Visit note: radio-controlled tracked mist sprayer, 70 L

The customer is a dealer who sells to orchards and town parks departments and repairs what he sells. His buyers want nobody walking in the pesticide mist. He'd take 200 a year. His own fitters will service it, so wear parts should be ones he can buy anywhere.

What it must do:
- Carry 70 L of mix. The chassis is to be rated for 150 kg of payload.
- Run at 1.2 m/s on fresh packs, climb a 15° bank with full payload, and stand there with the power off.
- Throw mist 6 m to both sides at once. The operator aims each side by radio, from square out to 60° past straight back, and up to 40°.
- Pass a 1.0 m gap between rows and go under branches at 0.85 m. It travels in a van bay 1.6 m long. It needs 130 mm of clearance between the tracks.
- Weigh no more than 180 kg empty, with packs, for the van's tail lift.

Power: he already charges 44.4 V, 22 Ah packs, 172 x 236 x 116 mm, 5.8 kg, with AS150U plugs. Use as many as you need. A charge must last 20 minutes with everything at full power, about 3.1 kW, and packs are changed in the field without tools.

Safety: a stop button on the machine, a standard 22 mm operator to IEC 60947, must stop drives and spray air. Loss of radio must stop the tracks.

It works in rain, mud and wet leaves, and chemical gets spilled on it.

Money: works cost under 5,500 euros. We're a sheet-metal shop. At this volume there's no budget for press tools or casting patterns, only for a few simple moulds and dies where sheet won't serve. Two fitters build each machine, with no crane beyond a bench hoist.

## Design

**What the bank and the gap ask for**

I allow 160 kg for the machine. With 150 kg of payload that is 310 kg, or 3,040 N. A 15° bank takes 787 N, and rolling in soft ground at a tenth of the weight adds 294 N. That makes 540 N per track. A turn on the spot on grass is harder: with friction of 0.6, an 861 mm contact length and tracks 695 mm apart, each track needs 0.6 x 3,040 x 861 / (4 x 695) = 565 N, plus 150 N of rolling.

The 1.0 m gap and 165 mm tracks leave room for a hull 490 mm wide. Everything else has to stack along its length.

**Liquid low, air on top**

The tank could sit on the deck, where it is easy to fill and remove. But the deck is at 480 mm. A 240 mm tank with the blowers on top would reach about 880 mm, over the branch limit, and the liquid would ride high on a side slope. So the tank goes inside the hull, between motors and electronics in the nose and the packs at the rear. The blowers lie on the deck, and the nozzles stand on the rear corners, where they see both sides.

The tank is 740 x 450 x 240 mm, rotomoulded in HDPE with a 3.5 mm wall. A welded stainless tank of 1.5 mm sheet would weigh about 15 kg against 4 kg, and every seam could leak. Ribs stiffen the walls, and the floor drains to a sump. The tank drops in through a 751 x 462 mm opening, which allows for 1% of moulding spread.

**A folded tub with two stiff plates**

A full tube frame with loose covers would need more cutting, fitting and sealing. Instead, one 2 mm steel sheet folds into a U and forms floor and walls. An 8 mm frame plate inside each wall takes the running gear, and six square tubes join the plates. Four of them carry the tank. Even if one took all 150 kg, it would see 1,472 N x 470 mm / 8 over 2,480 mm³, or 35 MPa.

**Drive: small gear motors and a chain**

Each track has a 48 V, 1,000 W gear motor with a 6:1 reducer and a spring-applied brake. Driving the sprocket directly would need about 22:1, hence another reducer stage, and output bearings for the track's pull. The two motors already fill 424 of the 470 mm between the frame plates. An 11:41 roller chain outside the hull gives the rest, and the dealer can buy chain anywhere.

- Torque: 3.4 N m x 22.4 x 0.9 = 68 N m at the sprocket. The bank needs 540 N x 93.5 mm = 50 N m.
- Pull: 68 N m is about 730 N per track, just above the 715 N of a turn on the spot. Peak torque is 2.5 times as high.
- Speed: 2,800 / 22.4 = 125 rpm, and nine 65 mm links per turn give 1.2 m/s.

The sprocket hubs turn on sealed 6206 bearings on one fixed 30 mm axle through both frame plates. At peak pull, 1,830 N on a 105 mm lever gives 72 MPa. The chain's pull adds about 10 MPa and each 1,000 N of track tension 70, while quenched and tempered 42CrMo4 yields at about 750 MPa. The toothed discs are milled HDPE. Six steel sleeves drive them, at about 1.1 MPa on the plastic at peak torque.

**Running gear from flat plates**

Cast arms would be neat, but the patterns are ruled out. Side plates, arms and rockers are therefore laser-cut from 4 mm S355, with turned C45 pins and bronze bushes. The wheels are bought with sealed bearings, most of them castor wheels.

Fixed road wheels would be cheaper still, but would shake the spray on every root. Two sprung bogies a side follow the ground. The front arm's spring is preloaded to 83 N/mm x 18 mm = 1,500 N. On a 74 mm lever, that holds the arm down with 111 N m. The rated track pull in reverse, 730 N on about 81 mm, lifts it with 59 N m, which leaves 52 for track tension and the wheel's load. A screw pushes the rear idler back to tension the track.

**Air, liquid and aim**

One large fan would need a splitter, and a blocked outlet on one side would send the air to the other. Two 500 W blowers each feed one nozzle through a hose. Their shells are round, ribbed and grilled, which sheet can't do, so they and the nozzles are moulded in ASA. The swirl insert is printed in nylon, because 400 a year don't pay for another mould.

A 4 L/min diaphragm pump feeds both brass jets. At full flow a tank lasts 17.5 minutes.

Each head pans on a double-row bearing. Taking 5 N for hose drag and thrust at the mouth, panning needs about 0.8 N m, and the servo gives 1.5 N m continuously. A 100 N actuator on a lever of at least 26 mm gives 2.6 N m for tilt, and its screw holds without power.

**Packs, leads and the stop circuit**

With the drives' losses, full load draws about 85 A, so two packs in parallel last 44 Ah / 85 A = 31 minutes. They slide out on an ABS mat behind a door with toggle latches. The stop button and key switch break the contactor's coil. The 48 V leads run along the left of the tank, and signals and 12 V leads along the right. One cable loops to each head with enough slack for the whole pan.

**How two people build and service it**

The hull is welded and painted first. Axle, motors and chains follow. Each side frame is built on the bench, hung on spring pins so that nobody has to hold it, and bolted on. The track is flexed on from the side, then the outer wheels go on. Electrics, tank, deck, heads and packs follow.

Chain slack is set by loosening three bolts and turning a jack screw in the nose. With the packs out, a hand reaches the strainer and drain. The jets come out through the nozzle's mouth with a socket.

**Check against the brief**

- Tank, 70 L: met as drawn, filled to 6 mm below the neck's rim, but a tank moulded 1% small holds about 2 L less. The mould has to be sized so that the smallest tank takes 70 L and the largest still passes the 751 x 462 mm opening.
- Payload, 150 kg: to be tested. The tank's tubes bear it, but the suspension is set for a full tank, so its springs and arms have to be worked out for 310 kg first.
- Speed, 1.2 m/s: met with 48 V or more; fresh packs give 12 x 4.2 = 50.4 V. It falls to about 1.1 m/s at 44.4 V.
- 15° bank: met, 50 of 68 N m.
- Standing with power off: to be tested. Each brake must hold about 1.6 N m.
- Mist to 6 m: to be tested.
- Aim: met, 110° outward to 70° inward of straight back, and 48° up.
- Width: met, 875 mm over the axle ends.
- Height: met, about 0.74 m with the nozzles right up.
- Length: met, about 1.44 m with the nozzles straight back.
- Clearance: met under the hull, about 147 mm at the door hinges. Only the wheel axles' ends hang lower, to about 60 mm, within 8 mm of the tracks. The dealer has yet to say whether that strip counts; if so, the axles must be shortened and their lock nuts, which also stand out by 5 mm, brought within the tracks' width.
- Mass: to be weighed; I estimate about 160 kg.
- Charge, 20 minutes: met, 31 by calculation.
- Packs without tools: met.
- Wear parts sold anywhere: missed for sprocket discs, chain wheels, bushes and jets, which we make. Before release the dealer must agree to stock them, or they must give way to bought ones.
- Stop button: met by the circuit and by its place. Its 22.3 mm hole takes a 22 mm operator to IEC 60947, and the order must name that standard. It stands in the middle of the nose cover, over 900 mm from either head at any pan. On the rear wall the left head would partly hide it.
- Loss of radio: receiver and driver fall to stop; to be tested.
- Rain and spills: missed. Decks and hatches have foam seals, but the front plate, which leans back under the nose, has none, and the filler's well has no drain. A foam seal like the decks' needs a closed frame behind the plate, set back 2 mm. The ledges there leave 48 mm open at the nose's tip and 34 mm at each lower corner, so that frame has to be worked out. The well needs a drain that leads outside without costing any of the 70 L. Its way out is through the tank, and the well's floor has only 12 mm of flat beside the neck. A tube that fits there would clog with leaves, so the well's width and the tank's shape have to be worked out together. After that, the whole machine is to be tested in rain.
- Cost: not costed, so 5,500 euros isn't shown; parts and labour have to be priced before release. Flat plates, bought wheels and chain, and few moulds serve it.

Two more points stay open. Long turns on the spot run the motors near their rating, on a guessed friction, so their heat has to be measured. At peak pull in reverse the front arm lifts, with 149 N m against 111: the driver must limit torque in reverse, or the spring needs more preload.

The changes to front plate and filler are not yet in the model that follows, and both hold up its release.

design.py (build123d, millimetres) builds the pieces and their assembly, and ends with product, the parts list, where each made piece names the folder of its shop programs. Its other words: bodies: what moves as one, the first standing still; joins: how the copies of a body hold; joints: a tree, each at 0 in the pose drawn; stops: copies that meet at the end of a range; loops: pins that close a linkage; couples: gears, screws, belts and cables; springs: their two ends; cables: drawn only; order: each copy with the way it comes from, and how far; show: about six seconds of the product at work; slings: cloth or cord fast to two bodies; carries: the load of its use; yearly: how many are made in a year; spec: the ratings, loads, sizes and flows of such a product; drives: what moves each axis; tools: tool points with their payload. Part 1 of 5:

FILE: design.py
"""70 L tracked mist sprayer. +x points to the rear, -y is the left side, the floor is z = 0."""

from collections import defaultdict
from contextlib import contextmanager
from itertools import combinations
from math import acos, atan2, cos, degrees, hypot, pi, radians, sin, tan

from build123d import *


# ---- Hull. Points are (x, z); a third number is a corner's radius.
HULL_Y, WALL, SKIN, BEND_R = 245, 2, 1.5, 2
INNER_Y = HULL_Y - WALL
FLOOR_Z, TOP_Z = 160, 478
DECK_Z = TOP_Z + SKIN
DECK_FRONT, DECK_SEAM, DECK_REAR = -400, 380, 555
NOSE_CORNER, NOSE_FOOT, FLOOR_FRONT = (-608, 418), (-503, 188), -468
NOSE_TIP_X, NOSE_TIP_Y, CREASE_FOOT_Y = -631, 12, 222
REAR_X, REAR_SHOULDER_Z, DOOR_TOP_Z, FLOOR_REAR = 598, 425, 320, 568
WING_Y, WING_Z, WING_FRONT, WING_REAR = 327, 443, -391, 528
LEDGE_T, LEDGE_W, CROSS_LEDGE_W, SCREW_EDGE, END_LEDGE = 4, 12, 24, 6, (-11, 9)
TAPE_T, TAPE_W, TAPE_GAP, HATCH_GASKET_T, HATCH_GAP, DOOR_SEAL_T, DOOR_SEAL_Z = 3, 18, 2, 2, 1.4, 3, 323  # foam seals are squeezed by a third
LEDGE_Z = TOP_Z - TAPE_GAP - LEDGE_T
DECK_SCREW_Y, DECK_SCREW_X = INNER_Y - LEDGE_W / 2, (-392, -10, DECK_SEAM - SCREW_EDGE, DECK_SEAM + SCREW_EDGE, 466, 547)
END_LEDGES = DECK_SCREW_X[0], DECK_SCREW_X[-1]
FILLER, FILLER_D = (-10, 33), 255
RAIL_Y, RAIL_FRONT, RAIL_L, RAIL_FOOT_L = 205, -333, 640, 110
RAIL_W, RAIL_H, RAIL_FOOT_T, RAIL_WEB, RAIL_BAR = 28, 25, 5, 6, 12
RAIL_SCREWS = [(20, 8), (RAIL_FOOT_L - 20, -8), (RAIL_L - RAIL_FOOT_L + 20, -8), (RAIL_L - 20, 8)]
# On the nose cover: (distance down its slope as -x, y)
HATCH = [(-14, 67), (-196, 84), (-158, 176), (-14, 188)]
HATCH_SCREWS = [(-22, 76), (-104, 84), (-185, 91), (-153, 168), (-90, 174), (-22, 179)]
HATCH_OPENING = [(-32, 86), (-168, 99), (-145, 159), (-32, 170)]
ANTENNA, ANTENNA_WASHER_T, STATUS_LAMP, STOP_BUTTON = (-43, 160), 1.6, (-69, 0), (-35, 0)
# On the front plate: (y, z)
FACET_SCREWS = [(42, 401), (140, 404), (234, 406), (234, 300), (234, 203)]
SILL_SCREWS = [(-118, 197), (0, 197), (118, 197)]
WINDOW_Z, WINDOW_W, WINDOW_H, WINDOW_T = 327, 74, 50, 3
LAMP, LAMP_L, LAMP_H, LAMP_SCREWS = (126, 375), 122, 20, [(-38, 6), (38, -6)]
LATCH_DOWN, HINGE_Y, HINGE_AXIS, DOOR_SWING = 36, 185, (571, 156), 120
SHELF_Z, SHELF_FRONT, SHELF_REAR, SHELF_LIP, SERVICE_W, SERVICE_H, SERVICE_Z = 292, 381, 548, 22, 340, 80, 210
HOOD_FRONT, HOOD_REAR, HOOD_Y, HOOD_W, HOOD_Z, HOOD_FOOT, HOOD_SCREWS = 420, 532, -127, 150, 410, 18, (82, 170)
COVER_HOLE = 5.2  # for M4 into the welded hull, which strays by 0.5

# ---- Frame inside the hull
FRAME_T, TUBE, TUBE_WALL = 8, 30, 3
FRAME_Y = INNER_Y - FRAME_T
TANK_X, TANK_Z, TANK_L, TANK_W, TANK_H, TANK_WALL = -7, 230, 740, 450, 240, 3.5
TANK_TUBES, TRAY_TUBES, TUBE_SCREW_Y = [(x, TANK_Z - TUBE / 2) for x in (-195, -50, 100, 255)], [(-500, 318), (-410, 318)], 103
FRAME_OUTLINE = [(-524, 340), (-388, 340), (-368, 298), (-290, 298), (-272, 246), (-150, 246), (-135, 268), (-108, 268), (-93, 246), (148, 246), (163, 268), (189, 268),
                 (204, 246), (277, 246), (277, 194), (48, 194), (33, 172), (6, 172), (-9, 194), (-230, 194), (-250, 166), (-424, 166), (-500, 258), (-524, 290)]
TANK_STEP, WELL_DEPTH, WELL_FLOOR_D, TANK_MOUTH, NECK_H = (83, 57), 32, 215, 130, 28
TANK_OUTLET, SUMP_D, SUMP_DEPTH, TEE_DROP, VENT, VENT_D = (310, 0), 68, 10, 21, (FILLER[0] + 145, FILLER[1]), 10
PAYLOAD_KG = 150
TOP_RIBS, SIDE_RIBS, FLOOR_RIB_Y, FLOOR_RIB_ENDS, RIB_DEPTH, RIB_R = (-200, 195), (-250, -115, 30, 230), 75, (-245, 290), 5, 20
PADS_X, TANK_PAD_T, FILLER_GASKET_D, FILLER_GASKET_BORE = (-270, 320), 12, 344, 312
BUMPER_T, BUMPER_Z, SIDE_BUMPER_X, FRONT_BUMPER_Y, REAR_BUMPER_Y, DOOR_BUMPER_UP = 20, 320, 250, 170, 100, 26

# ---- Running gear. Across the track, sizes are offsets from its middle plane.
TRACK_Y, TRACK_W, CARCASS, TREAD_H, CORD_DEPTH, TRACK_LINKS = 347.5, 165, 9, 11, 5, 42
LUG_ROW, LUG_W, LUG_H, TREAD_GROOVES, GROOVE_PITCH, GROOVE_W, GROOVE_DEPTH = 29, 20, 17, 24, 6.5, 2, 0.6
RUN_Z = CARCASS + TREAD_H
PLATE_T, ARM_IN, BOGIE_IN, PLATE_IN, WHEEL_IN, WHEEL_SLEEVE, AXLE_END = 4, 20, 26.5, 32, 40, 34, 90
PIN_D, PLAY, PIN_HOLE, AXLE_COLLAR, PILOT_D, PILOT_L = 12, 0.05, 12.2, 18, 8, 3.5
BUSH_D, BUSH_FLANGE_D, BUSH_PRESS, BUSH_PLAY, BUSH_END_PLAY = 16, 22, 0.06, 0.1, 0.4  # pressing closes the bore by 0.05
LARGE_WHEEL, SMALL_WHEEL, IDLER_D, GUIDE_D, TYRE_W = 125, 100, 190, 70, 30
SPROCKET, SPROCKET_R, SPROCKET_ROOT, SPROCKET_TEETH = (-472, 287), 88.5, 67, 9
IDLER, IDLER_TRAVEL, IDLER_TAKE_UP = (512, RUN_Z + IDLER_D / 2), 21, 8
TENSION_BLOCK, TENSION_BAR, TENSION_BOLT = (392, IDLER[1]), 20, 140
ROLLERS = [(71, 322), (366, 310)]
FRONT_PIVOT, FRONT_AXLE, GUIDE_AXLE, FRONT_EYE, FRONT_LEAN = (-396, 194), (-349, RUN_Z + LARGE_WHEEL / 2), (-433, 151), (-336, 136), 74
ARM_PIVOT, BOGIE_PIN, ARM_TIE, ARM_HOLE, BOGIE_LEAN = (-188, 180), (-100, 88), (-131, 140), (-149, 114), 67
BOGIE_FRONT, BOGIE_REAR, BOGIE_PITCH = (-174, RUN_Z + SMALL_WHEEL / 2), (-25, RUN_Z + SMALL_WHEEL / 2), 295
BOGIE_ROCK = (-15, 21)  # on its arm, from rear wheels up to front wheel up; with the arm right up the rear axle stays under the side plates
BOGIE_STOP_R, BOGIE_STOP_AT, BOGIE_STOP_D = 24, 134, 10  # a screw's head on the inner trailing arm
DAMPER_L, SPRING_SEAT, SPRING_L = 190, 30, 136  # as they stand under a full tank
DAMPERS = {"Front": (30, 0), "Bogie": (40, 15)}  # stroke, and how much of it the sag takes
DAMPER_RADII = {"Front": (12.5, 20.5), "Bogie": (11, 18.5)}  # of the tube that centres the spring, and of the spring's seats
BLOCK_PIN, SPRING_PIN_D, SPRING_PIN_L = (0, 12), 6, 20
BLOCK_Z, BLOCK_HOLES, BLOCKS = 220, [(-9.5, 0), (9.5, 0), (0, 34)], [(-262, 180), (-122, 0), (20, 180), (176, 0)]  # x and turn
WHEEL_TIE = (273, 159)  # the second bogie's wheels rise past it, so its screws have low heads
FRONT_TIES, REAR_TIES = [(-368, 247), (-203, 249), (-220, 181), (-22, 303)], [(52, 179), (138, 253), WHEEL_TIE, (342, 189)]
FRONT_PLATE = [(-368, 320, 24), (-296, 320, 4), (-291, 330, 8), (-275, 330, 8), (-270, 320, 4), (-20, 320, 14), (-2, 285, 10), (-14, 250, 9), (-42, 258, 10), (-80, 256, 26),
               (-93, 194, 7), (-141, 194, 7), (-141, 163, 9), (-258, 163, 6), (-302, 191, 60), (-362, 191, 60), (-404, 171, 15), (-418, 208, 15), (-376, 250, 24)]
FRONT_WINDOWS = [[(-332, 290), (-353, 222), (-285, 216), (-266, 290)], [(-224, 290), (-234, 241), (-215, 241), (-205, 290)], [(-174, 290), (-188, 231), (-169, 231), (-155, 290)]]
REAR_PLATE = [(-19, 155, 13), (161, 155, 3), (167, 179, 7), (184, 179, 7), (183, 155, 3), (214, 155, 4), (226, 146, 6), (362, 129, 50), (396, 94, 10), (535, 94, 16), (535, 138, 16),
              (462, 146, 12), (450, 184, 10), (338, 224, 10), (346, 268, 20), (388, 300, 16), (372, 334, 16), (286, 274, 8), (262, 278, 10), (250, 252, 12), (118, 295, 50),
              (84, 344, 14), (52, 338, 14), (40, 246, 14), (-1, 240, 12)]
REAR_WINDOWS = [[(58, 252), (126, 257), (133, 265), (146, 266), (156, 258), (152, 269), (104, 287), (66, 292)], [(217, 188), (229, 176), (251, 177), (261, 205), (247, 229), (233, 228)],
                [(261, 249), (274, 213), (317, 222)], [(318, 158), (366, 149), (380, 186), (370, 188), (323, 170)], [(392, 177), (384, 140), (444, 136), (434, 164)],
                [(290, 256), (300, 250), (340, 288), (330, 294)]]
REAR_SLOTS, SLOT_FIRST, SLOT_PITCH = 5, (70.5, 215), 19.5
FRONT_ARM = [(-410, 214, 14), (-380, 206, 14), (-322, 146, 14), (-326, 112, 14), (-336, 66, 12), (-364, 68, 12), (-372, 128, 10), (-388, 152, 14), (-418, 148, 12), (-434, 136, 9),
             (-450, 152, 9), (-414, 184, 8)]
FRONT_ARM_WINDOW = [(-384, 175), (-362, 132), (-354, 146), (-371, 177)]
TRAILING_ARM = [(-212, 186, 16), (-184, 205, 16), (-140, 160, 20), (-116, 148, 10), (-108, 122, 20), (-76, 92, 15), (-100, 64, 15), (-130, 104, 20), (-158, 104, 9), (-166, 134, 30)]
BOGIE = [(-188, 80, 11), (-184, 56, 11), (-124, 78, 30), (-100, 70, 14), (-70, 72, 30), (-34, 55, 11), (-10, 62, 11), (-16, 84, 11), (-44, 100, 30), (-64, 133, 22), (-116, 134, 30), (-150, 98, 40)]
BOGIE_SLOT = [(-125, 104), (-118, 99), (-108, 107), (-86, 107), (-74, 99), (-64, 102), (-76, 118), (-114, 118)]

# ---- Drive but for the chain. Chain 420: 12.7 pitch, 7.75 rollers, 6.35 between the plates.
CHAIN_Y, CHAIN_PITCH, CHAIN_ROLLER, CHAIN_WHEEL_T, CHAIN_TEETH, PINION_TEETH, CHAIN_LINKS = 255.5, 12.7, 7.75, 6, 41, 11, 48
TOOTH_W, TOOTH_TIP, TOOTH_CHAMFER, TOOTH_CHAMFER_L, TOOTH_RIM_R = 5.8, 3.2, 1.6, CHAIN_PITCH / 2, 74  # width and side chamfer to ANSI B29.1
MOTOR, MOTOR_D, MOTOR_FLANGE, MOTOR_SCREWS, MOTOR_PILOT, MOTOR_SHAFT, REDUCTION = (-362, 228), 100, 112, 92, 60, 17, 6
REDUCER_L, STATOR_L, BRAKE_L, MOTOR_SLIDE, KEY_L, KEY_BELOW = 60, 118, 34, (-2, 9), 14, 9.5
JACK_GAP, JACK_OFF_PLATE, JACK_SCREW_L = 10, 8, 35
AXLE_D, BEARING_D, BEARING_W, HUB_D, HUB_SEAT, HUB_PCD, HUB_BORE = 30, 62, 16, 112, 74, 96, 54
HUB_START, HUB_END = CHAIN_Y - CHAIN_WHEEL_T / 2, TRACK_Y + LUG_ROW + LUG_W / 2
HUB_L, HUB_SHOULDER = HUB_END - HUB_START, TRACK_Y - LUG_ROW - LUG_W / 2 - HUB_START
HUB_SCREWS, CHAIN_THREAD_L, DISC_THREAD_L, BEARING_PRESS = 6, 16, 23, 0.02
HUB_PRESS = 0.04  # P7: the outer rings turn under their load, and stay tight in the warm aluminium hub
SLEEVE_D, DISC_HOLE, CLAMP_RING_T = 14, 14.2, 4  # the screws clamp steel sleeves to the hub, and these drive the plastic discs
GUIDE_R, GUIDE_ROOT_W, GUIDE_RIM_W = 85, 34, 28

# ---- Spray gear. On a pod or nozzle, points are (radius, distance along the air's way).
POD_X, POD_Y, POD_Z, POD_WALL = 190, 148, 560, 2.5
BAND_R, BAND_L, BELL_START, BELL_SHOULDER, POD_NECK = 76.5, 40, 17, 22, 161
RING_D, RING_BORE, RING_SCREW_R, RING_FOOT, RING_FOOT_SCREWS = 148, 127, 68.5, 22, 15
SADDLE_AT, SADDLE_L, SADDLE_W, PORT_AT, PORT_DOWN, BAND_SCREW_AT = 76, 26, 52, 64, 28, 29
BLOWER_AT, BLOWER_D, FAN_L, BLOWER_SEAL, BLOWER_CUSHION, BLOWER_GUIDE = 24, 118, 30, 6, 4, 44
INSERT_D, INSERT_L, SHORT_INSERT_L, INSERT_FLANGE, O_RING_BORE, O_RING_CORD = 4, 3.4, 1.3, 1.5, 144, 2
SPIGOT_D, SPIGOT_L, CUFF_D, CUFF_L, HOSE_D, HOSE_BORE, HOSE_RIB = 36, 20, 43, 36, 35, 28, 6
HOSE_BOW = {-1: (115, 125, 0), 1: (80, -135, -50)}  # how far each hose hangs off the straight line; its 355 leave a bend of 2.5 diameters over the whole pan and tilt
PAN_X, PAN_Y, HEAD_Z, PAN_POSE, PAN_OUT, PAN_RANGE, TILT_POSE, TILT_RANGE, ACTUATOR_STROKE = 640, 222, 428, 65, 110, 180, -7, 55, 35
# On a head: (distance from the pan axis toward the mouth, height over the bracket)
COLUMN_IN, COVER_GAP, CRADLE_PLAY, HEAD_PIN_D, HEAD_SPACER_L = 27, 5.5, 0.3, 8, 18
TILT_PIN, CLEVIS_PIN, ANCHOR_PIN, CRADLE_TOP, CLAMP_AT = (42, 180), (80, 175), (54, 28), 192, 49
NOZZLE_AT, NOZZLE_R, NOZZLE_JOINT, NOZZLE_L, THROAT_R, THROAT_AT = (35, 227), 31.5, 72, 124, 11, 100
BLOCK_SCREWS, COVER_SCREWS, SERVO_SCREWS = [(-14, 12), (31, 12)], [(43, 97), (27, 27)], [(u, w) for u in (-14, 34) for w in (-5, 5)]
COLUMN_BACK, BACK_FLANGE, BACK_SCREWS = [(-18, 48), (16.5, 165)], 15, [(-7, 56), (21, 152)]
PAN_BEARING_D, PAN_BEARING_W, PAN_RING_L, PAN_FLOOR, SERVO_SEAT = 32, 10, 6, 18, 39
PAN_SPIGOT_D, PAN_POST_D, PAN_FLANGE_D, PAN_HEAD_D = 14, 20, 24, 15
RETAINER_T, RETAINER_SCREWS = 3, [(u, s * w) for s in (-1, 1) for u, w in ((-7, 21), (14, 16))]
PAN_SHOULDER = PAN_RING_L + PAN_BEARING_W
BRACKET_T, BRACKET_W, BRACKET_Z, BRACKET_PITCH, CORNER_PLATE = 5, 40, 388, 24, 60
BRACKET_SCREWS_Z = (BRACKET_Z - BRACKET_PITCH / 2, BRACKET_Z + BRACKET_PITCH / 2)
ELBOW_X, CABLE_ELBOW_Y, TUBE_ELBOW_Y, CABLE_ELBOW_TURN, TUBE_ELBOW_TURN, HEAD_GLAND_Y = 410, 213, 188, 100, -105, 155

# ---- Electrics and plumbing. Places are (x, y); screw patterns are (length, width).
TRAY_Z, TRAY_FRONT, TRAY_REAR, TRAY_Y, CAMERA_Z, CAMERA_SCREWS = 335, -542, -402, 220, 322, [(-20, 0), (20, 0)]
DRIVER, DRIVER_SCREWS = (-475, 0), (90, 176)
BOARD, BOARD_L, BOARD_W, BOARD_T, BOARD_SCREWS = (-470, 180), 120, 72, 1.6, (111, 63)
BOARD_Z = TRAY_Z - WALL + 8
BOARD_PLUGS = {"supply": (-42, -29), "pump": (-29, -29), "left lamp": (-16, -29), "right lamp": (-6, -29), "status lamp": (4, -29), "video": (14, -29), "receiver": (26, -29), "driver": (40, -29),
               "left head": (-32, 29), "right head": (0, 29), "blowers": (30, 29)}
CONVERTER, CONVERTER_SCREWS, RECEIVER, VIDEO_SENDER = (-470, -166), (0, 84), (-435, 125), (-500, 125)
BATTERY_X, BATTERY_L, BATTERY_W, BATTERY_H, SOCKET_Z, PLUG_L, PLUG_W, PLUG_T = 470, 172, 236, 116, 93, 34, 34, 16
BATTERY_Y, MAT_T, MAT_L, STRIP_L, STRIPS_Y = BATTERY_W / 2 + 1, 5, 174, 150, (62, 190)
PUMP, PUMP_SCREWS, MANIFOLD, SMALL_SCREWS = (460, 110), (76, 60), (512, 188), (0, 64)
CONTACTOR, CONTACTOR_SCREWS, FUSE_BOX, FUSE_SCREWS, COIL_FUSE = (470, -92), (68, 0), (470, -165), (112, 0), (515, -66)
STRAINER, DRAIN, BARB_Z, BARB_REACH, SPOUT_D = (TANK_OUTLET[0], 135), (TANK_OUTLET[0], -135), 34, 26, 14
MAIN_SWITCH = (-25, 385)  # on the rear wall: (y, z)

CLEARANCE = {3: 3.4, 4: 4.5, 5: 5.5, 6: 6.6, 8: 9, 10: 11}
PITCH = {3: 0.5, 4: 0.7, 5: 0.8, 6: 1, 8: 1.25, 10: 1.5}
TAP_DRILL = {3: 2.5, 4: 3.3, 5: 4.2, 6: 5, 8: 6.8, 10: 8.5}
CLINCH_HOLE, RIVET_NUT_D = {3: 4.2, 4: 5.4}, 7  # self-clinching nuts and standoffs; rivet nuts M5
ON_FLOOR = (Align.CENTER, Align.CENTER, Align.MIN)
X, Y, Z = Vector(1, 0, 0), Vector(0, 1, 0), Vector(0, 0, 1)


# ================================================================ Drawing aids
def face(corners):
    """A flat face through (point, corner radius) pairs."""
    runs, edges = [], []
    for k, (b, radius) in enumerate(corners):
        back, ahead = (corners[k - 1][0] - b).normalized(), (corners[(k + 1) % len(corners)][0] - b).normalized()
        half = radians(back.get_angle(ahead)) / 2
        runs.append((b + back * radius / tan(half), b + (back + ahead).normalized() * radius * (1 / sin(half) - 1), b + ahead * radius / tan(half)) if radius else (b, b, b))
    for (start, middle, end), following in zip(runs, runs[1:] + runs[:1]):
        if (end - start).length > 1e-6:
            edges.append(Edge.make_three_point_arc(start, middle, end))
        edges.append(Edge.make_line(end, following[0]))
    return Face(Wire(edges))


def outline(points, radius=0):
    """A face in XY through (x, y) or (x, y, corner radius)."""
    return face([(Vector(p[0], p[1]), p[2] if len(p) > 2 else radius) for p in points])


def section(points):
    """A half section in XZ, to be revolved about Z."""
    return Plane.XZ * outline(points)


def folded(thickness, radius, toward, *panels):
    """Bent sheet. Each panel lists the sharp corners (x, y, z[, radius]) of one face; panels that share an edge are joined by a bend. The metal lies on the first panel's side `toward`."""
    panels = [[[Vector(c[:3]), c[3] if len(c) > 3 else 0] for c in panel] for panel in panels]
    sides = lambda panel: list(zip(panel, panel[1:] + panel[:1]))
    normal = lambda panel: sum((a[0].cross(b[0]) for a, b in sides(panel)), Vector()).normalized()
    if normal(panels[0]).dot(Vector(toward)) < 0:
        panels[0].reverse()
    folds, solids = [], []
    for first, second in combinations(panels, 2):
        if any(a[0] == c[0] and b[0] == d[0] for a, b in sides(first) for c, d in sides(second)):
            second.reverse()
        folds += [(a, b, c, d, normal(first), normal(second)) for a, b in sides(first) for c, d in sides(second) if a[0] == d[0] and b[0] == c[0]]
    normals = [normal(panel) for panel in panels]
    for a, b, c, d, n1, n2 in folds:
        along, angle = (b[0] - a[0]).normalized(), n1.get_angle(n2)
        inside = along.cross(n2).dot(n1) > 0
        reach = radius + thickness * inside
        for corner, inward in ((a, n1.cross(along)), (b, n1.cross(along)), (c, along.cross(n2)), (d, along.cross(n2))):
            corner[0] = corner[0] + inward * reach * tan(radians(angle) / 2)
        edge = Face(Wire.make_polygon([a[0], b[0], b[0] + n1 * thickness, a[0] + n1 * thickness]))
        solids.append(Solid.revolve(edge, angle, Axis(a[0] + n1 * (reach if inside else -reach), n1.cross(n2))))
    solids += [Solid.extrude(face(panel), n * thickness) for panel, n in zip(panels, normals)]
    return solids[0].fuse(*solids[1:], tol=1e-4)


def holes(plane, points, d, depth=20):
    """Drills from `plane`, `depth` to both sides of it."""
    with Locations(*[plane.location * Pos(*p) for p in points]):
        Cylinder(d / 2, 2 * depth, mode=Mode.SUBTRACT)


def tapped(d, depth):
    """Half section of a blind thread that starts at height 0 and runs down."""
    core, drilled = TAP_DRILL[d] / 2, depth + 3 * PITCH[d]
    return [(d / 2, 0), (d / 2, -depth), (core, -depth), (core, -drilled), (0, -drilled - 0.6 * core)]


def blind_threads(places, d, depth):
    with Locations(*places):
        add(Solid.revolve(section([(0, 0), *tapped(d, depth)]), 360, Axis.Z), mode=Mode.SUBTRACT)


def block(x0, x1, y0, y1, z0, z1, mode=Mode.ADD):
    with Locations((x0, y0, z0)):
        Box(x1 - x0, y1 - y0, z1 - z0, align=Align.MIN, mode=mode)


def rod(d, start, end, mode=Mode.ADD):
    with Locations(Plane(start, z_dir=Vector(end) - Vector(start))):
        Cylinder(d / 2, (Vector(end) - Vector(start)).length, align=ON_FLOOR, mode=mode)


def polar(radius, angle, centre=(0, 0)):
    return centre[0] + radius * cos(radians(angle)), centre[1] + radius * sin(radians(angle))


def circle_of(count, radius, first=0):
    return [polar(radius, first + 360 * k / count) for k in range(count)]


def pattern(size, centre=(0, 0)):
    return sorted({(centre[0] + i * size[0] / 2, centre[1] + j * size[1] / 2) for i in (-1, 1) for j in (-1, 1)})


def both(points):
    return [(x, side * y) for side in (-1, 1) for x, y in points]


def shifted(point, dx):
    return point[0] + dx, point[1]


def spin(point, centre, angle):
    dx, dz = point[0] - centre[0], point[1] - centre[1]
    return polar(hypot(dx, dz), degrees(atan2(dz, dx)) + angle, centre)


def heading(a, b):
    return degrees(atan2(b[1] - a[1], b[0] - a[0]))


def distance(a, b):
    return hypot(b[0] - a[0], b[1] - a[1])


def wraps(wheels):
    """Where a belt that runs anticlockwise round (centre, radius) wheels meets and leaves each: (centre, radius, first angle, last angle)."""
    leave = [heading(a, b) - degrees(acos((r - s) / distance(a, b))) for (a, r), (b, s) in zip(wheels, wheels[1:] + wheels[:1])]
    return [(c, r, leave[k - 1], leave[k - 1] + (leave[k] - leave[k - 1]) % 360) for k, (c, r) in enumerate(wheels)]


def belt_line(wheels, offset):
    arcs, edges = wraps(wheels), []
    for (c, r, first, last), (c2, r2, first2, _) in zip(arcs, arcs[1:] + arcs[:1]):
        edges.append(Edge.make_three_point_arc(*(polar(r + offset, a, c) for a in (first, (first + last) / 2, last))))
        edges.append(Edge.make_line(polar(r + offset, last, c), polar(r2 + offset, first2, c2)))
    return Wire(edges)


def facet_point(plane, y, z):
    """The point of a front facet at that y and z."""
    n, o = plane.z_dir, plane.origin
    return Vector(o.X - (n.Y * (y - o.Y) + n.Z * (z - o.Z)) / n.X, y, z)


def on_facet(plane, y, z):
    return tuple(plane.to_local_coords(facet_point(plane, y, z)))[:2]


def facet(a, b, c):
    """The plane through three points, facing forward, with its x level."""
    n = (b - a).cross(c - a).normalized()
    n = n if n.X < 0 else -n
    return Plane(a, x_dir=Z.cross(n), z_dir=n)


def sloped(a, b):
    """The plane through two (x, z) points and across the hull; its x runs from a to b."""
    along = Vector(b[0] - a[0], 0, b[1] - a[1]).normalized()
    return Plane((a[0], 0, a[1]), x_dir=along, z_dir=along.cross(Y))


# ================================================================ Sizes that follow from the others
NOSE_SLOPE = (TOP_Z - NOSE_CORNER[1]) / (DECK_FRONT - NOSE_CORNER[0])
NOSE_TIP = (NOSE_TIP_X, TOP_Z + (NOSE_TIP_X - DECK_FRONT) * NOSE_SLOPE)
NOSE_PLANE = sloped((DECK_FRONT, TOP_Z), (DECK_FRONT + 1, TOP_Z + NOSE_SLOPE))
SHOULDER_PLANE = sloped((DECK_REAR, TOP_Z), (REAR_X, REAR_SHOULDER_Z))
REAR_PLANE = sloped((REAR_X, 0), (REAR_X, -1))
DOOR_PLANE = sloped((REAR_X, DOOR_TOP_Z), (FLOOR_REAR, FLOOR_Z))
DOOR_L, SHOULDER_L = distance((REAR_X, DOOR_TOP_Z), (FLOOR_REAR, FLOOR_Z)), distance((DECK_REAR, TOP_Z), (REAR_X, REAR_SHOULDER_Z))
FACETS = {s: facet(Vector(NOSE_CORNER[0], s * HULL_Y, NOSE_CORNER[1]), Vector(NOSE_FOOT[0], s * HULL_Y, NOSE_FOOT[1]), Vector(NOSE_TIP[0], s * NOSE_TIP_Y, NOSE_TIP[1])) for s in (-1, 1)}
FACETS[0] = facet(Vector(NOSE_TIP[0], 0, NOSE_TIP[1]), *(facet_point(FACETS[s], s * CREASE_FOOT_Y, NOSE_FOOT[1]) for s in (-1, 1)))
FRAME_BOLTS = [spin((x + dx, BLOCK_Z + dz), (x, BLOCK_Z), turn) for x, turn in BLOCKS for dx, dz in BLOCK_HOLES]
BLOCK_PINS = [spin((x + BLOCK_PIN[0], BLOCK_Z + BLOCK_PIN[1]), (x, BLOCK_Z), turn) for x, turn in BLOCKS]
MOTOR_BOLTS = [p for p in pattern((MOTOR_SCREWS, MOTOR_SCREWS), MOTOR) if distance(p, SPROCKET) > SPROCKET_R]  # the three that a spanner reaches with the chain on
BOGIE_STOP = polar(BOGIE_STOP_R, BOGIE_STOP_AT, BOGIE_PIN)
FRONT_TOP, BOGIE_TOP = polar(DAMPER_L, FRONT_LEAN, FRONT_EYE), polar(DAMPER_L, BOGIE_LEAN, BOGIE_PIN)
TRACK_WHEELS = [(SPROCKET, SPROCKET_R), (FRONT_AXLE, LARGE_WHEEL / 2), (IDLER, IDLER_D / 2), (ROLLERS[1], LARGE_WHEEL / 2), (ROLLERS[0], LARGE_WHEEL / 2)]
CHAIN_R, PINION_R = (CHAIN_PITCH / 2 / sin(pi / teeth) for teeth in (CHAIN_TEETH, PINION_TEETH))
DISC_SCREWS, CHAIN_SCREWS = (circle_of(HUB_SCREWS, HUB_PCD / 2, first) for first in (0, 180 / HUB_SCREWS))
CHAIN_WRAPS = wraps([(SPROCKET, CHAIN_R), (MOTOR, PINION_R)])
POCKET_TURN = wraps(TRACK_WHEELS)[0][2] + 180 / SPROCKET_TEETH  # the first lug lies half a link into the sprocket's wrap
CRADLE_IN = COLUMN_IN - CRADLE_PLAY - WALL
CLEVIS_POSED = spin(CLEVIS_PIN, TILT_PIN, TILT_POSE)
ACTUATOR_L = distance(ANCHOR_PIN, CLEVIS_POSED)
HINGE_FLOOR_SCREWS, HINGE_DOOR_SCREWS, LATCH_SCREWS, KEEPER_SCREWS = (540, 556), (DOOR_L - 38, DOOR_L - 16), (-36, -22), (HULL_Y - 26, HULL_Y - 12)
POD_PLANES = {s: Plane((POD_X, s * POD_Y, POD_Z), x_dir=Y, z_dir=X) for s in (-1, 1)}
HEADS = {s: Pos(PAN_X, s * PAN_Y, HEAD_Z) * Rot(0, 0, s * PAN_POSE) for s in (-1, 1)}
CRADLES = {s: HEADS[s] * Pos(TILT_PIN[0], 0, TILT_PIN[1]) * Rot(0, -TILT_POSE, 0) * Pos(-TILT_PIN[0], 0, -TILT_PIN[1]) for s in (-1, 1)}
NOZZLES = {s: CRADLES[s] * Plane((NOZZLE_AT[0], 0, NOZZLE_AT[1]), x_dir=Y, z_dir=X).location for s in (-1, 1)}
POD_FEET = both([(POD_X - RING_FOOT + 7, POD_Y + k * RING_FOOT_SCREWS) for k in (-1, 1)])
SADDLE_FEET = both([(POD_X + SADDLE_AT, POD_Y + k * RING_FOOT_SCREWS) for k in (-1, 1)])
SADDLE_SCREWS = both([(POD_X + SADDLE_AT, POD_Y)])
RAIL_FEET = [(RAIL_FRONT + x, s * RAIL_Y + y) for s in (-1, 1) for x, y in RAIL_SCREWS]
DECK_SCREWS = both([(x, DECK_SCREW_Y) for x in DECK_SCREW_X]) + [(x, 0) for x in (*END_LEDGES, DECK_SEAM - SCREW_EDGE, DECK_SEAM + SCREW_EDGE)]
SHELF_UNITS = [("Pump", PUMP, PUMP_SCREWS), ("Valve manifold", MANIFOLD, SMALL_SCREWS), ("Contactor", CONTACTOR, CONTACTOR_SCREWS), ("Fuse box", FUSE_BOX, FUSE_SCREWS)]
TRAY_UNITS = [("Motor driver", DRIVER, DRIVER_SCREWS), ("Converter", CONVERTER, CONVERTER_SCREWS)]
FLOOR_UNITS = [("Strainer", STRAINER, SMALL_SCREWS), ("Drain", DRAIN, SMALL_SCREWS)]
SHELF_SCREWS, UNIT_SCREWS, VALVE_SCREWS = ([p for _, centre, size in units for p in pattern(size, centre)] for units in (SHELF_UNITS, TRAY_UNITS, FLOOR_UNITS))
HOOD_FEET = pattern(HOOD_SCREWS, ((HOOD_FRONT + HOOD_REAR) / 2, HOOD_Y))
MAT_X, MAT_Z = FLOOR_REAR - 4 - MAT_L / 2, FLOOR_Z + WALL
PACKS = {s: Pos(BATTERY_X, s * BATTERY_Y, MAT_Z + MAT_T) for s in (-1, 1)}
DOOR_SCREWS = both([(x, HINGE_Y) for x in HINGE_DOOR_SCREWS] + [(LATCH_DOWN, y) for y in KEEPER_SCREWS])
FLOOR_SCREWS = both([(x, HINGE_Y) for x in HINGE_FLOOR_SCREWS])
CAMERA_PLANE = Plane((TRAY_FRONT, 0, CAMERA_Z), x_dir=Y, z_dir=-X)
HATCH_PLANE = NOSE_PLANE.offset(WALL + HATCH_GAP)
ANTENNAS = {s: HATCH_PLANE.location * Pos(ANTENNA[0], s * ANTENNA[1], SKIN + ANTENNA_WASHER_T) for s in (-1, 1)}
TRAY_SCREWS = both([(x, TUBE_SCREW_Y) for x, _ in TRAY_TUBES])


def latch_plane(side):
    """On the outside of the wall at the door's edge; x points out through the door."""
    return Plane(DOOR_PLANE.from_local_coords((LATCH_DOWN, side * HULL_Y, 0)), x_dir=DOOR_PLANE.z_dir, z_dir=Y * side)


def jack_plane(side):
    """On the front edge of a motor's flange, facing forward; its x points to the left."""
    return Plane((MOTOR[0] - MOTOR_FLANGE / 2, side * (FRAME_Y - JACK_OFF_PLATE), MOTOR[1]), x_dir=-Y, z_dir=-X)


def lamp_plane(side):
    plane = FACETS[side]
    return Plane(facet_point(plane, side * LAMP[0], LAMP[1]) + plane.z_dir * SKIN, x_dir=plane.x_dir, z_dir=plane.z_dir)


def pod_port(angle):
    """On the bell's outside, facing out."""
    out = Vector(*polar(1, angle))
    return Plane(out * 72.2 + Z * PORT_AT, x_dir=Z, z_dir=out)


# ================================================================ Hull
def motor_slots(pilot):
    """A jack screw pushes the motor back to set the chain's slack; the travel takes up 2.3% of wear."""
    with BuildSketch() as slots:
        for points, d in (([MOTOR], pilot), (MOTOR_BOLTS, CLEARANCE[8])):
            with Locations(*[shifted(p, sum(MOTOR_SLIDE) / 2) for p in points]):
                SlotCenterToCenter(MOTOR_SLIDE[1] - MOTOR_SLIDE[0], d)
    return slots.sketch


def make_tub():
    floor = [(FLOOR_FRONT, -HULL_Y, FLOOR_Z), (FLOOR_REAR, -HULL_Y, FLOOR_Z), (FLOOR_REAR, HULL_Y, FLOOR_Z), (FLOOR_FRONT, HULL_Y, FLOOR_Z)]
    side = [(FLOOR_FRONT, FLOOR_Z), (FLOOR_REAR, FLOOR_Z), (REAR_X, DOOR_TOP_Z), (REAR_X, REAR_SHOULDER_Z), (DECK_REAR, TOP_Z), (DECK_FRONT, TOP_Z), NOSE_CORNER, NOSE_FOOT]
    with BuildPart() as tub:
        add(folded(WALL, BEND_R, Z, floor, *([(x, s * HULL_Y, z) for x, z in side] for s in (-1, 1))))
        holes(Plane.XZ, FRAME_BOLTS, CLEARANCE[8], HULL_Y + 1)
        holes(Plane.XZ, BLOCK_PINS, SPRING_PIN_D + 1, HULL_Y + 1)
        holes(Plane.XZ, [SPROCKET], AXLE_D + 0.5, HULL_Y + 1)
        extrude(Plane.XZ * motor_slots(MOTOR_PILOT + 2), amount=HULL_Y + 1, both=True, mode=Mode.SUBTRACT)
        for s in (-1, 1):
            holes(latch_plane(s), [(x, 0) for x in LATCH_SCREWS], CLINCH_HOLE[4])
        holes(Plane.XY.offset(FLOOR_Z), FLOOR_SCREWS + VALVE_SCREWS, CLINCH_HOLE[4])
        holes(Plane.XY.offset(FLOOR_Z), [DRAIN], SPOUT_D + 1)
        holes(Plane.XY.offset(FLOOR_Z), both([(x, 200) for x in (-440, 360)]), 8.5)  # weep holes
    return tub.part


def make_frame_plate():
    with BuildPart() as plate:
        with BuildSketch():
            add(outline(FRAME_OUTLINE, 6))
        extrude(amount=FRAME_T)
        holes(Plane.XY, FRAME_BOLTS, 8)
        holes(Plane.XY, BLOCK_PINS, SPRING_PIN_D)
        holes(Plane.XY, [SPROCKET], AXLE_D)
        extrude(motor_slots(MOTOR_PILOT + 0.3), amount=FRAME_T, mode=Mode.SUBTRACT)
    return plate.part


def make_jack_lug():
    """Stands on the frame plate ahead of the motor's flange and takes its jack screw"""
    with BuildPart() as lug:
        with BuildSketch():
            add(outline([(JACK_OFF_PLATE, -12), (JACK_OFF_PLATE, 12), (-10, 12, 6), (-10, -12, 6)]))
        extrude(amount=FRAME_T)
        holes(Plane.XY, [(0, 0)], 8)
    return lug.part


def make_cross_tube():
    with BuildPart() as tube:
        with BuildSketch(Plane.XZ):
            RectangleRounded(TUBE, TUBE, 4)
            RectangleRounded(TUBE - 2 * TUBE_WALL, TUBE - 2 * TUBE_WALL, 4 - TUBE_WALL, mode=Mode.SUBTRACT)
        extrude(amount=FRAME_Y, both=True)
        holes(Plane.XY.offset(TUBE / 2), both([(0, TUBE_SCREW_Y)]), RIVET_NUT_D, 5)  # for the tray; they also vent the welded tube
    return tube.part


def make_corner_plate():
    """Backs the rear wall behind a head's bracket and takes its screws"""
    wall = INNER_Y - PAN_Y
    with BuildPart() as plate:
        with BuildSketch():
            with Locations((wall - CORNER_PLATE / 2, 0)):
                RectangleRounded(CORNER_PLATE, CORNER_PLATE, 4)
        extrude(amount=FRAME_T)
        holes(Plane.XY, pattern((0, BRACKET_PITCH)), 6)
    return plate.part


def make_deck_ledge():
    with BuildPart() as ledge:
        block(DECK_FRONT, DECK_REAR, -LEDGE_W / 2, LEDGE_W / 2, 0, LEDGE_T)
        holes(Plane.XY, [(x, 0) for x in DECK_SCREW_X], 4)
    return ledge.part


def make_cross_ledge():
    with BuildPart() as ledge:
        Box(CROSS_LEDGE_W, 2 * (INNER_Y - LEDGE_W), LEDGE_T, align=ON_FLOOR)
        holes(Plane.XY, [(-SCREW_EDGE, 0), (SCREW_EDGE, 0)], 4)
    return ledge.part


def make_end_ledge():
    """Laps under the nose cover, or meets the rear wall. With the others it leaves 751 x 462 free for the tank, which strays by 1%"""
    with BuildPart() as ledge:
        block(*END_LEDGE, LEDGE_W - INNER_Y, INNER_Y - LEDGE_W, 0, LEDGE_T)
        holes(Plane.XY, [(0, 0)], 4)
    return ledge.part


def make_wing(side):
    front, rear = (DECK_FRONT, side * HULL_Y, TOP_Z), (DECK_REAR, side * HULL_Y, TOP_Z)
    front_tip, rear_tip = (WING_FRONT, side * WING_Y, WING_Z), (WING_REAR, side * WING_Y, WING_Z)
    with BuildPart() as wing:
        add(folded(SKIN, BEND_R, Z, [front, rear, rear_tip, front_tip], [front, front_tip, (NOSE_CORNER[0], side * HULL_Y, NOSE_CORNER[1], 0.5)],
                   [rear, rear_tip, (REAR_X, side * HULL_Y, REAR_SHOULDER_Z, 1)]))
    return wing.part


def make_left_wing():
    return make_wing(-1)


def make_right_wing():
    return make_wing(1)


def make_nose_cover():
    corner, tip = (-distance((DECK_FRONT, TOP_Z), p) - 1 for p in (NOSE_CORNER, NOSE_TIP))
    with BuildPart() as cover:
        with BuildSketch():
            add(outline([(0, -HULL_Y), (0, HULL_Y), (corner, HULL_Y, 1), (tip, NOSE_TIP_Y, 20), (tip, -NOSE_TIP_Y, 20), (corner, -HULL_Y, 1)]))
            for s in (-1, 1):
                add(outline([(x, s * y) for x, y in HATCH_OPENING], 4), mode=Mode.SUBTRACT)
        extrude(amount=WALL)
        holes(Plane.XY, both(HATCH_SCREWS), CLINCH_HOLE[4])
        holes(Plane.XY, [STATUS_LAMP], 12.2)
        holes(Plane.XY, [STOP_BUTTON], 22.3)  # IEC 60947 22 mm operator, clear of both heads at any pan
    return cover.part


def make_hatch():
    with BuildPart() as hatch:
        with BuildSketch():
            add(outline(HATCH, 5))
        extrude(amount=SKIN)
        holes(Plane.XY, HATCH_SCREWS, CLEARANCE[4])
        holes(Plane.XY, [ANTENNA], 6.5)  # SMA bulkhead socket
    return hatch.part


def make_hatch_gasket():
    """Closed-cell EPDM under the hatch's rim"""
    with BuildPart() as gasket:
        with BuildSketch():
            add(outline(HATCH, 5))
            add(outline(HATCH_OPENING, 4), mode=Mode.SUBTRACT)
        extrude(amount=HATCH_GASKET_T)
        holes(Plane.XY, HATCH_SCREWS, CLEARANCE[4])
    return gasket.part


def make_front_ledge():
    """Lies behind a side facet of the front plate and takes its screws; a notch lets the key reach the motor's jack screw."""
    notch = [(y, MOTOR[1] + dz) for y, dz in ((224, -14), (233, -9), (233, 9), (224, 14))]
    corners = [(24, 410.8), (INNER_Y, 417), (INNER_Y, 191), (224, 191), *notch, (224, 395), (34, 390)]
    with BuildPart() as ledge:
        with BuildSketch():
            add(outline([on_facet(FACETS[1], y, z) for y, z in corners], 1.5))
        extrude(amount=LEDGE_T)
        holes(Plane.XY, [on_facet(FACETS[1], y, z) for y, z in FACET_SCREWS], 4)
    return ledge.part


def make_chin():
    """Closes the hull under the nose and laps on the floor; its upper flange takes the front plate's lowest screws."""
    low, high = (facet_point(FACETS[0], 0, z) for z in (NOSE_FOOT[1], NOSE_FOOT[1] + 20))
    foot, lap, narrow = Vector(FLOOR_FRONT - 1.5, 0, FLOOR_Z + WALL), Vector(FLOOR_FRONT + 16, 0, FLOOR_Z + WALL), INNER_Y - BEND_R
    relief = low + (foot - low).normalized() * 4
    at = lambda p, y: (p.X, y, p.Z)
    with BuildPart() as chin:
        add(folded(WALL, BEND_R, Z, [at(foot, -narrow), at(foot, narrow), at(relief, INNER_Y), at(relief, 190), at(low, 190), at(low, -190), at(relief, -190), at(relief, -INNER_Y)],
                   [at(foot, -narrow), at(foot, narrow), at(lap, narrow), at(lap, -narrow)],
                   [at(low, -190), at(low, 190), (*at(high, 190), 3), (*at(high, -190), 3)]))
        holes(FACETS[0], [on_facet(FACETS[0], y, z) for y, z in SILL_SCREWS], CLINCH_HOLE[4], 3)
    return chin.part


def make_front_panel():
    point = lambda s, y, z: tuple(facet_point(FACETS[s], s * y, z))
    crease = {s: (point(s, NOSE_TIP_Y, NOSE_TIP[1]), point(s, CREASE_FOOT_Y, NOSE_FOOT[1])) for s in (-1, 1)}
    with BuildPart() as panel:
        add(folded(SKIN, BEND_R, -X, [*crease[-1], *crease[1][::-1]],
                   *([*crease[s], (*point(s, HULL_Y, NOSE_FOOT[1]), 2), (*point(s, HULL_Y, NOSE_CORNER[1] - 0.3), 2)] for s in (-1, 1))))
        with BuildSketch(FACETS[0]):
            with Locations(on_facet(FACETS[0], 0, WINDOW_Z)):
                RectangleRounded(WINDOW_W, WINDOW_H, 2)
        extrude(amount=5, both=True, mode=Mode.SUBTRACT)
        holes(FACETS[0], [on_facet(FACETS[0], y, z) for y, z in SILL_SCREWS], COVER_HOLE, 3)
        for s in (-1, 1):
            holes(FACETS[s], [on_facet(FACETS[s], s * y, z) for y, z in FACET_SCREWS], COVER_HOLE, 3)
            holes(lamp_plane(s), [(-s * x, y) for x, y in LAMP_SCREWS], CLINCH_HOLE[3], 3)
            holes(lamp_plane(s), [(0, 0)], 8, 3)
    return panel.part


def make_window():
    with BuildPart() as window:
        with BuildSketch():
            RectangleRounded(WINDOW_W + 12, WINDOW_H + 12, 4)
        extrude(amount=WINDOW_T)
    return window.part


def make_rear_wall():
    strip = lambda a, b: [(a[0], -HULL_Y, a[1]), (a[0], HULL_Y, a[1]), (b[0], HULL_Y, b[1]), (b[0], -HULL_Y, b[1])]
    with BuildPart() as wall:
        add(folded(WALL, 0.8 * WALL, X, strip((REAR_X, DOOR_TOP_Z + 1), (REAR_X, REAR_SHOULDER_Z)), strip((REAR_X, REAR_SHOULDER_Z), (DECK_REAR, TOP_Z))))
        holes(REAR_PLANE, both([(-z, PAN_Y) for z in BRACKET_SCREWS_Z]), CLEARANCE[6], 3)
        holes(REAR_PLANE, [(-MAIN_SWITCH[1], MAIN_SWITCH[0])], 22.3, 3)  # IEC 60947 22 mm operator
        holes(SHOULDER_PLANE, both([(SHOULDER_L / 2, HEAD_GLAND_Y)]), 12.3, 3)
    return wall.part


def make_door():
    with BuildPart() as door:
        with BuildSketch():
            add(outline([(0, -HULL_Y), (DOOR_L - 2, -HULL_Y), (DOOR_L - 2, HULL_Y), (0, HULL_Y)], 3))
        extrude(amount=WALL)
        holes(Plane.XY, DOOR_SCREWS, CLINCH_HOLE[4])
    return door.part


def make_shelf():
    """Roofs and walls the battery bay, and carries pump and switchgear. It is seam-welded to the tub; its lip turns a leak forward, to the weep holes.
    With the packs out, a hand reaches strainer, drain valve and the tank's tee through its wall"""
    edge = lambda x, z, *radius: [(x, -INNER_Y, z, *radius), (x, INNER_Y, z, *radius)]
    front, rear = edge(SHELF_FRONT, SHELF_Z), edge(SHELF_REAR, SHELF_Z)
    with BuildPart() as shelf:
        add(folded(WALL, BEND_R, -Z, front + rear[::-1], front + edge(SHELF_FRONT, FLOOR_Z + WALL, BEND_R)[::-1], rear + edge(SHELF_REAR, SHELF_Z + SHELF_LIP)[::-1]))
        with BuildSketch(Plane.YZ.offset(SHELF_FRONT)):
            with Locations((0, SERVICE_Z)):
                RectangleRounded(SERVICE_W, SERVICE_H, 15)
        extrude(amount=WALL, mode=Mode.SUBTRACT)
        holes(Plane.XY.offset(SHELF_Z), SHELF_SCREWS + HOOD_FEET, CLINCH_HOLE[4], 3)
    return shelf.part


def make_switchgear_hood():
    """Walls and roofs the contactor and the fuses against pump, valves and tubes; the leads pass its open ends"""
    edge = lambda y, z, *radius: [(HOOD_FRONT, HOOD_Y + y, z, *radius), (HOOD_REAR, HOOD_Y + y, z, *radius)]
    half, foot = HOOD_W / 2, SHELF_Z + SKIN
    with BuildPart() as hood:
        add(folded(SKIN, BEND_R, -Z, edge(-half, HOOD_Z) + edge(half, HOOD_Z)[::-1], *(edge(s * half, HOOD_Z) + edge(s * half, foot)[::-1] for s in (-1, 1)),
                   *(edge(s * half, foot) + edge(s * (half + HOOD_FOOT), foot, 4)[::-1] for s in (-1, 1))))
        holes(Plane.XY.offset(SHELF_Z), HOOD_FEET, CLEARANCE[4], 3)
    return hood.part


def make_deck():
    with BuildPart() as deck:
        with BuildSketch():
            add(outline([(x, y * (HULL_Y - 0.5)) for x, y in ((DECK_FRONT, -1), (DECK_SEAM - 0.5, -1), (DECK_SEAM - 0.5, 1), (DECK_FRONT, 1))], 2))
        extrude(amount=SKIN)
        holes(Plane.XY, [FILLER], FILLER_D)
        holes(Plane.XY, [p for p in DECK_SCREWS if p[0] < DECK_SEAM], COVER_HOLE)
        holes(Plane.XY, RAIL_FEET + SADDLE_SCREWS, CLEARANCE[3])
        holes(Plane.XY, POD_FEET + SADDLE_FEET, CLINCH_HOLE[4])
    return deck.part

def make_rear_deck():
    with BuildPart() as deck:
        with BuildSketch():
            add(outline([(x, y * (HULL_Y - 0.5)) for x, y in ((DECK_SEAM + 0.5, -1), (DECK_REAR, -1), (DECK_REAR, 1), (DECK_SEAM + 0.5, 1))], 2))
        extrude(amount=SKIN)
        holes(Plane.XY, [p for p in DECK_SCREWS if p[0] > DECK_SEAM], COVER_HOLE)
        holes(Plane.XY, both([(ELBOW_X, CABLE_ELBOW_Y), (ELBOW_X, TUBE_ELBOW_Y)]), 12.3)
    return deck.part


RAIL_SECTION = [(-RAIL_W / 2, 0), (RAIL_W / 2, 0), (RAIL_W / 2, RAIL_FOOT_T), (RAIL_WEB / 2, RAIL_FOOT_T), (RAIL_WEB / 2, RAIL_H), (-RAIL_WEB / 2, RAIL_H), (-RAIL_WEB / 2, RAIL_FOOT_T), (-RAIL_W / 2, RAIL_FOOT_T)]


def make_rail():
    with BuildPart() as rail:
        with BuildSketch(Plane.YZ):
            add(outline(RAIL_SECTION))
        extrude(amount=RAIL_L)
        block(RAIL_FOOT_L, RAIL_L - RAIL_FOOT_L, -RAIL_W, RAIL_W, -1, RAIL_H - RAIL_BAR, Mode.SUBTRACT)
        holes(Plane.XY, RAIL_SCREWS, 3, RAIL_FOOT_T + 1)
    return rail.part


def make_tray():
    with BuildPart() as tray:
        add(folded(WALL, BEND_R, -Z, [(TRAY_FRONT, -40, TRAY_Z), (TRAY_FRONT, 40, TRAY_Z), (TRAY_FRONT + 7, 40, TRAY_Z), (TRAY_FRONT + 7, 43, TRAY_Z), (TRAY_FRONT, 43, TRAY_Z), (TRAY_FRONT, TRAY_Y, TRAY_Z, 4),
                                      (TRAY_REAR, TRAY_Y, TRAY_Z, 4), (TRAY_REAR, -TRAY_Y, TRAY_Z, 4), (TRAY_FRONT, -TRAY_Y, TRAY_Z, 4), (TRAY_FRONT, -43, TRAY_Z), (TRAY_FRONT + 7, -43, TRAY_Z), (TRAY_FRONT + 7, -40, TRAY_Z)],
                   [(TRAY_FRONT, -40, TRAY_Z), (TRAY_FRONT, 40, TRAY_Z), (TRAY_FRONT, 40, 306, 4), (TRAY_FRONT, -40, 306, 4)]))
        top = Plane.XY.offset(TRAY_Z)
        holes(top, TRAY_SCREWS, CLEARANCE[5], 3)
        holes(top, UNIT_SCREWS, CLINCH_HOLE[4], 3)
        holes(top, pattern(BOARD_SCREWS, BOARD), CLINCH_HOLE[3], 3)
        holes(CAMERA_PLANE, CAMERA_SCREWS, CLINCH_HOLE[3], 3)
    return tray.part


def make_board():
    with BuildPart() as board:
        with BuildSketch():
            RectangleRounded(BOARD_L, BOARD_W, 2)
        extrude(amount=BOARD_T)
        holes(Plane.XY, pattern(BOARD_SCREWS), 3.2)
    return board.part


# ================================================================ Tank
def tank_form(inset):
    """The tank's outside, or with `inset` its inside. The origin is the middle of its underside. It takes 70 L up to 6 under the neck's rim, and its floor drains to a sump."""
    front, rear, top = -TANK_L / 2, TANK_L / 2, TANK_H
    corners = [(front, top, 20), (front, TANK_STEP[1], 14), (front + TANK_STEP[0], TANK_STEP[1], 8), (front + TANK_STEP[0], 0, 14), (rear, 0, 12), (rear, top, 20)]
    corners += [(x + dx, top - dz, 10) for x in TOP_RIBS[::-1] for dx, dz in ((14, 0), (5, RIB_DEPTH), (-5, RIB_DEPTH), (-14, 0))]
    with BuildPart() as form:
        with BuildSketch(Plane.XZ):
            add(outline(corners))
            if inset:
                offset(amount=-inset)
        extrude(amount=TANK_W / 2 - inset, both=True)
        fillet(form.faces().filter_by(Axis.Y).edges(), 10 - inset)
        with Locations(*[(x, s * (TANK_W / 2 + RIB_R - RIB_DEPTH), top / 2) for x in SIDE_RIBS for s in (-1, 1)]):
            Cylinder(RIB_R + inset, top + 10, mode=Mode.SUBTRACT)
        (start, end), radius = FLOOR_RIB_ENDS, RIB_R + inset
        rib = [(0, start - radius), (radius, start - radius, RIB_R / 2 + inset), (radius, end + radius, RIB_R / 2 + inset), (0, end + radius)]
        with Locations(*[Plane((0, s * FLOOR_RIB_Y, RIB_DEPTH - RIB_R), x_dir=-Z, z_dir=X) for s in (-1, 1)]):  # lengthwise, and open round both ends
            add(Solid.revolve(section(rib), 360, Axis.Z), mode=Mode.SUBTRACT)
        rim = SUMP_D / 2 - 0.4 * inset
        sump = [(0, inset - SUMP_DEPTH), (rim - SUMP_DEPTH, inset - SUMP_DEPTH, 8 - inset), (rim, inset, 4 + inset), (rim + 4, inset), (rim + 4, inset + 2), (0, inset + 2)]
        with Locations(shifted(TANK_OUTLET, -TANK_X)):
            add(Solid.revolve(section(sump), 360, Axis.Z))
        mouth, floor, slope = FILLER_D / 2 + 2 + inset, WELL_FLOOR_D / 2 + 0.65 * inset, top - WELL_DEPTH - inset
        well = [(0, top + 5), (0, slope), (floor, slope, 10 + inset), (mouth - 0.35 * inset, top - inset, 10 - inset), (mouth + 12, top - inset), (mouth + 12, top + 5)]
        with Locations(shifted(FILLER, -TANK_X)):
            add(Solid.revolve(section(well), 360, Axis.Z), mode=Mode.SUBTRACT)
    return form.part


WELL = Plane((FILLER[0] - TANK_X, FILLER[1], TANK_H - WELL_DEPTH))


def make_tank():
    with BuildPart() as tank:
        add(tank_form(0))
        add(tank_form(TANK_WALL), mode=Mode.SUBTRACT)
        holes(WELL, [(0, 0)], TANK_MOUTH, 10)
        holes(Plane.XY.offset(-SUMP_DEPTH), [shifted(TANK_OUTLET, -TANK_X)], 16, 6)
        holes(Plane.XY.offset(TANK_H), [shifted(VENT, -TANK_X)], VENT_D, 6)  # lets the air out of the crown
    return tank.part


def make_pad(length, width, thickness):
    with BuildPart() as pad:
        with BuildSketch():
            RectangleRounded(length, width, 3)
        extrude(amount=thickness)
    return pad.part


def make_tank_pad():
    return make_pad(30, 340, TANK_PAD_T)


def make_filler_gasket():
    """Closed-cell EPDM between the tank's top and the deck: it keeps spills, rain and the vent's breath out of the hull"""
    with BuildPart() as gasket:
        with BuildSketch():
            Circle(FILLER_GASKET_D / 2)
            Circle(FILLER_GASKET_BORE / 2, mode=Mode.SUBTRACT)
        extrude(amount=TANK_PAD_T)
    return gasket.part


def make_battery_mat():
    """The packs slide on it out to the sill, over the hinges' nuts"""
    with BuildPart() as mat:
        add(make_pad(MAT_L, 470, MAT_T))
        holes(Plane.XY, [shifted(p, -MAT_X) for p in FLOOR_SCREWS], 10)
    return mat.part


def make_battery_strip():
    return make_pad(STRIP_L, 20, MAT_T)


def make_foam_bumper():
    return make_pad(24, 100, BUMPER_T)


def make_door_seal():
    """Hangs from the rear wall behind the door's top edge, which bends it back"""
    return make_pad(20, 480, DOOR_SEAL_T)


# ================================================================ Running gear
def make_front_side_plate():
    with BuildPart() as plate:
        with BuildSketch():
            add(outline(FRONT_PLATE))
            for window in FRONT_WINDOWS:
                add(outline(window, 4), mode=Mode.SUBTRACT)
        extrude(amount=PLATE_T)
        holes(Plane.XY, FRAME_BOLTS[:6], 8.4)
        holes(Plane.XY, FRONT_TIES + [FRONT_TOP, BOGIE_TOP, FRONT_PIVOT, ARM_PIVOT], PILOT_D)
    return plate.part


def make_rear_side_plate():
    with BuildPart() as plate:
        with BuildSketch():
            add(outline(REAR_PLATE))
            for window in REAR_WINDOWS:
                add(outline(window, 2.5), mode=Mode.SUBTRACT)
            with Locations(*[shifted(SLOT_FIRST, k * SLOT_PITCH) for k in range(REAR_SLOTS)]):
                SlotOverall(35, 8, rotation=70, mode=Mode.SUBTRACT)
            with Locations(shifted(IDLER, (IDLER_TAKE_UP - IDLER_TRAVEL) / 2)):
                SlotCenterToCenter(IDLER_TRAVEL + IDLER_TAKE_UP, PIN_HOLE, mode=Mode.SUBTRACT)
        extrude(amount=PLATE_T)
        holes(Plane.XY, FRAME_BOLTS[6:] + [TENSION_BLOCK], 8.4)
        holes(Plane.XY, REAR_TIES + [shifted(p, BOGIE_PITCH) for p in (BOGIE_TOP, ARM_PIVOT)], PILOT_D)
        holes(Plane.XY, ROLLERS, PIN_HOLE)
    return plate.part


def inner_plate(outer, pins):
    """The side plate next to the hull has two more holes, for the pins that it hangs on until its bolts are in"""
    with BuildPart() as plate:
        add(outer)
        holes(Plane.XY, pins, SPRING_PIN_D)
    return plate.part


def make_front_inner_plate():
    return inner_plate(make_front_side_plate(), BLOCK_PINS[:2])


def make_rear_inner_plate():
    return inner_plate(make_rear_side_plate(), BLOCK_PINS[2:])


def make_front_arm():
    with BuildPart() as arm:
        with BuildSketch():
            add(outline(FRONT_ARM))
            add(outline(FRONT_ARM_WINDOW, 2), mode=Mode.SUBTRACT)
        extrude(amount=PLATE_T)
        holes(Plane.XY, [FRONT_PIVOT], BUSH_D)
        holes(Plane.XY, [FRONT_AXLE], PIN_HOLE)
        holes(Plane.XY, [FRONT_EYE, GUIDE_AXLE], PILOT_D)
    return arm.part


def make_trailing_arm():
    with BuildPart() as arm:
        with BuildSketch():
            add(outline(TRAILING_ARM))
        extrude(amount=PLATE_T)
        holes(Plane.XY, [ARM_PIVOT, BOGIE_PIN], BUSH_D)
        holes(Plane.XY, [ARM_TIE], PILOT_D)
        holes(Plane.XY, [BOGIE_STOP], 6)
        holes(Plane.XY, [ARM_HOLE], 5)
    return arm.part


def bogie_plate(window):
    with BuildPart() as plate:
        with BuildSketch():
            add(outline(BOGIE))
            add(window, mode=Mode.SUBTRACT)
        extrude(amount=PLATE_T)
        holes(Plane.XY, [BOGIE_PIN, BOGIE_FRONT], PILOT_D)
        holes(Plane.XY, [BOGIE_REAR], PIN_HOLE)
    return plate.part


def make_bogie_plate():
    return bogie_plate(outline(BOGIE_SLOT, 3))


def make_inner_bogie_plate():
    """The ends of its slot meet the stop on the trailing arm"""
    play = 0.5
    middle, half = BOGIE_STOP_AT + sum(BOGIE_ROCK) / 2, (BOGIE_ROCK[1] - BOGIE_ROCK[0]) / 2 - degrees(play / BOGIE_STOP_R)
    with BuildSketch() as slot:
        SlotArc(Edge.make_three_point_arc(*(polar(BOGIE_STOP_R, middle + k * half, BOGIE_PIN) for k in (-1, 0, 1))), BOGIE_STOP_D + 2 * play)
    return bogie_plate(slot.sketch)


BLOCK_R, BLOCK_PIN_DEPTH = 9, 12
FRAME_BLOCK_L, HULL_BLOCK_L = 2 * PLATE_IN, TRACK_Y - PLATE_IN - PLATE_T - HULL_Y


def block_section():
    """A three-bore aluminium extrusion"""
    with BuildSketch() as profile:
        add(outline(BLOCK_HOLES))
        offset(amount=BLOCK_R)
        with Locations(*BLOCK_HOLES):
            Circle(CLEARANCE[8] / 2, mode=Mode.SUBTRACT)
    return profile.sketch
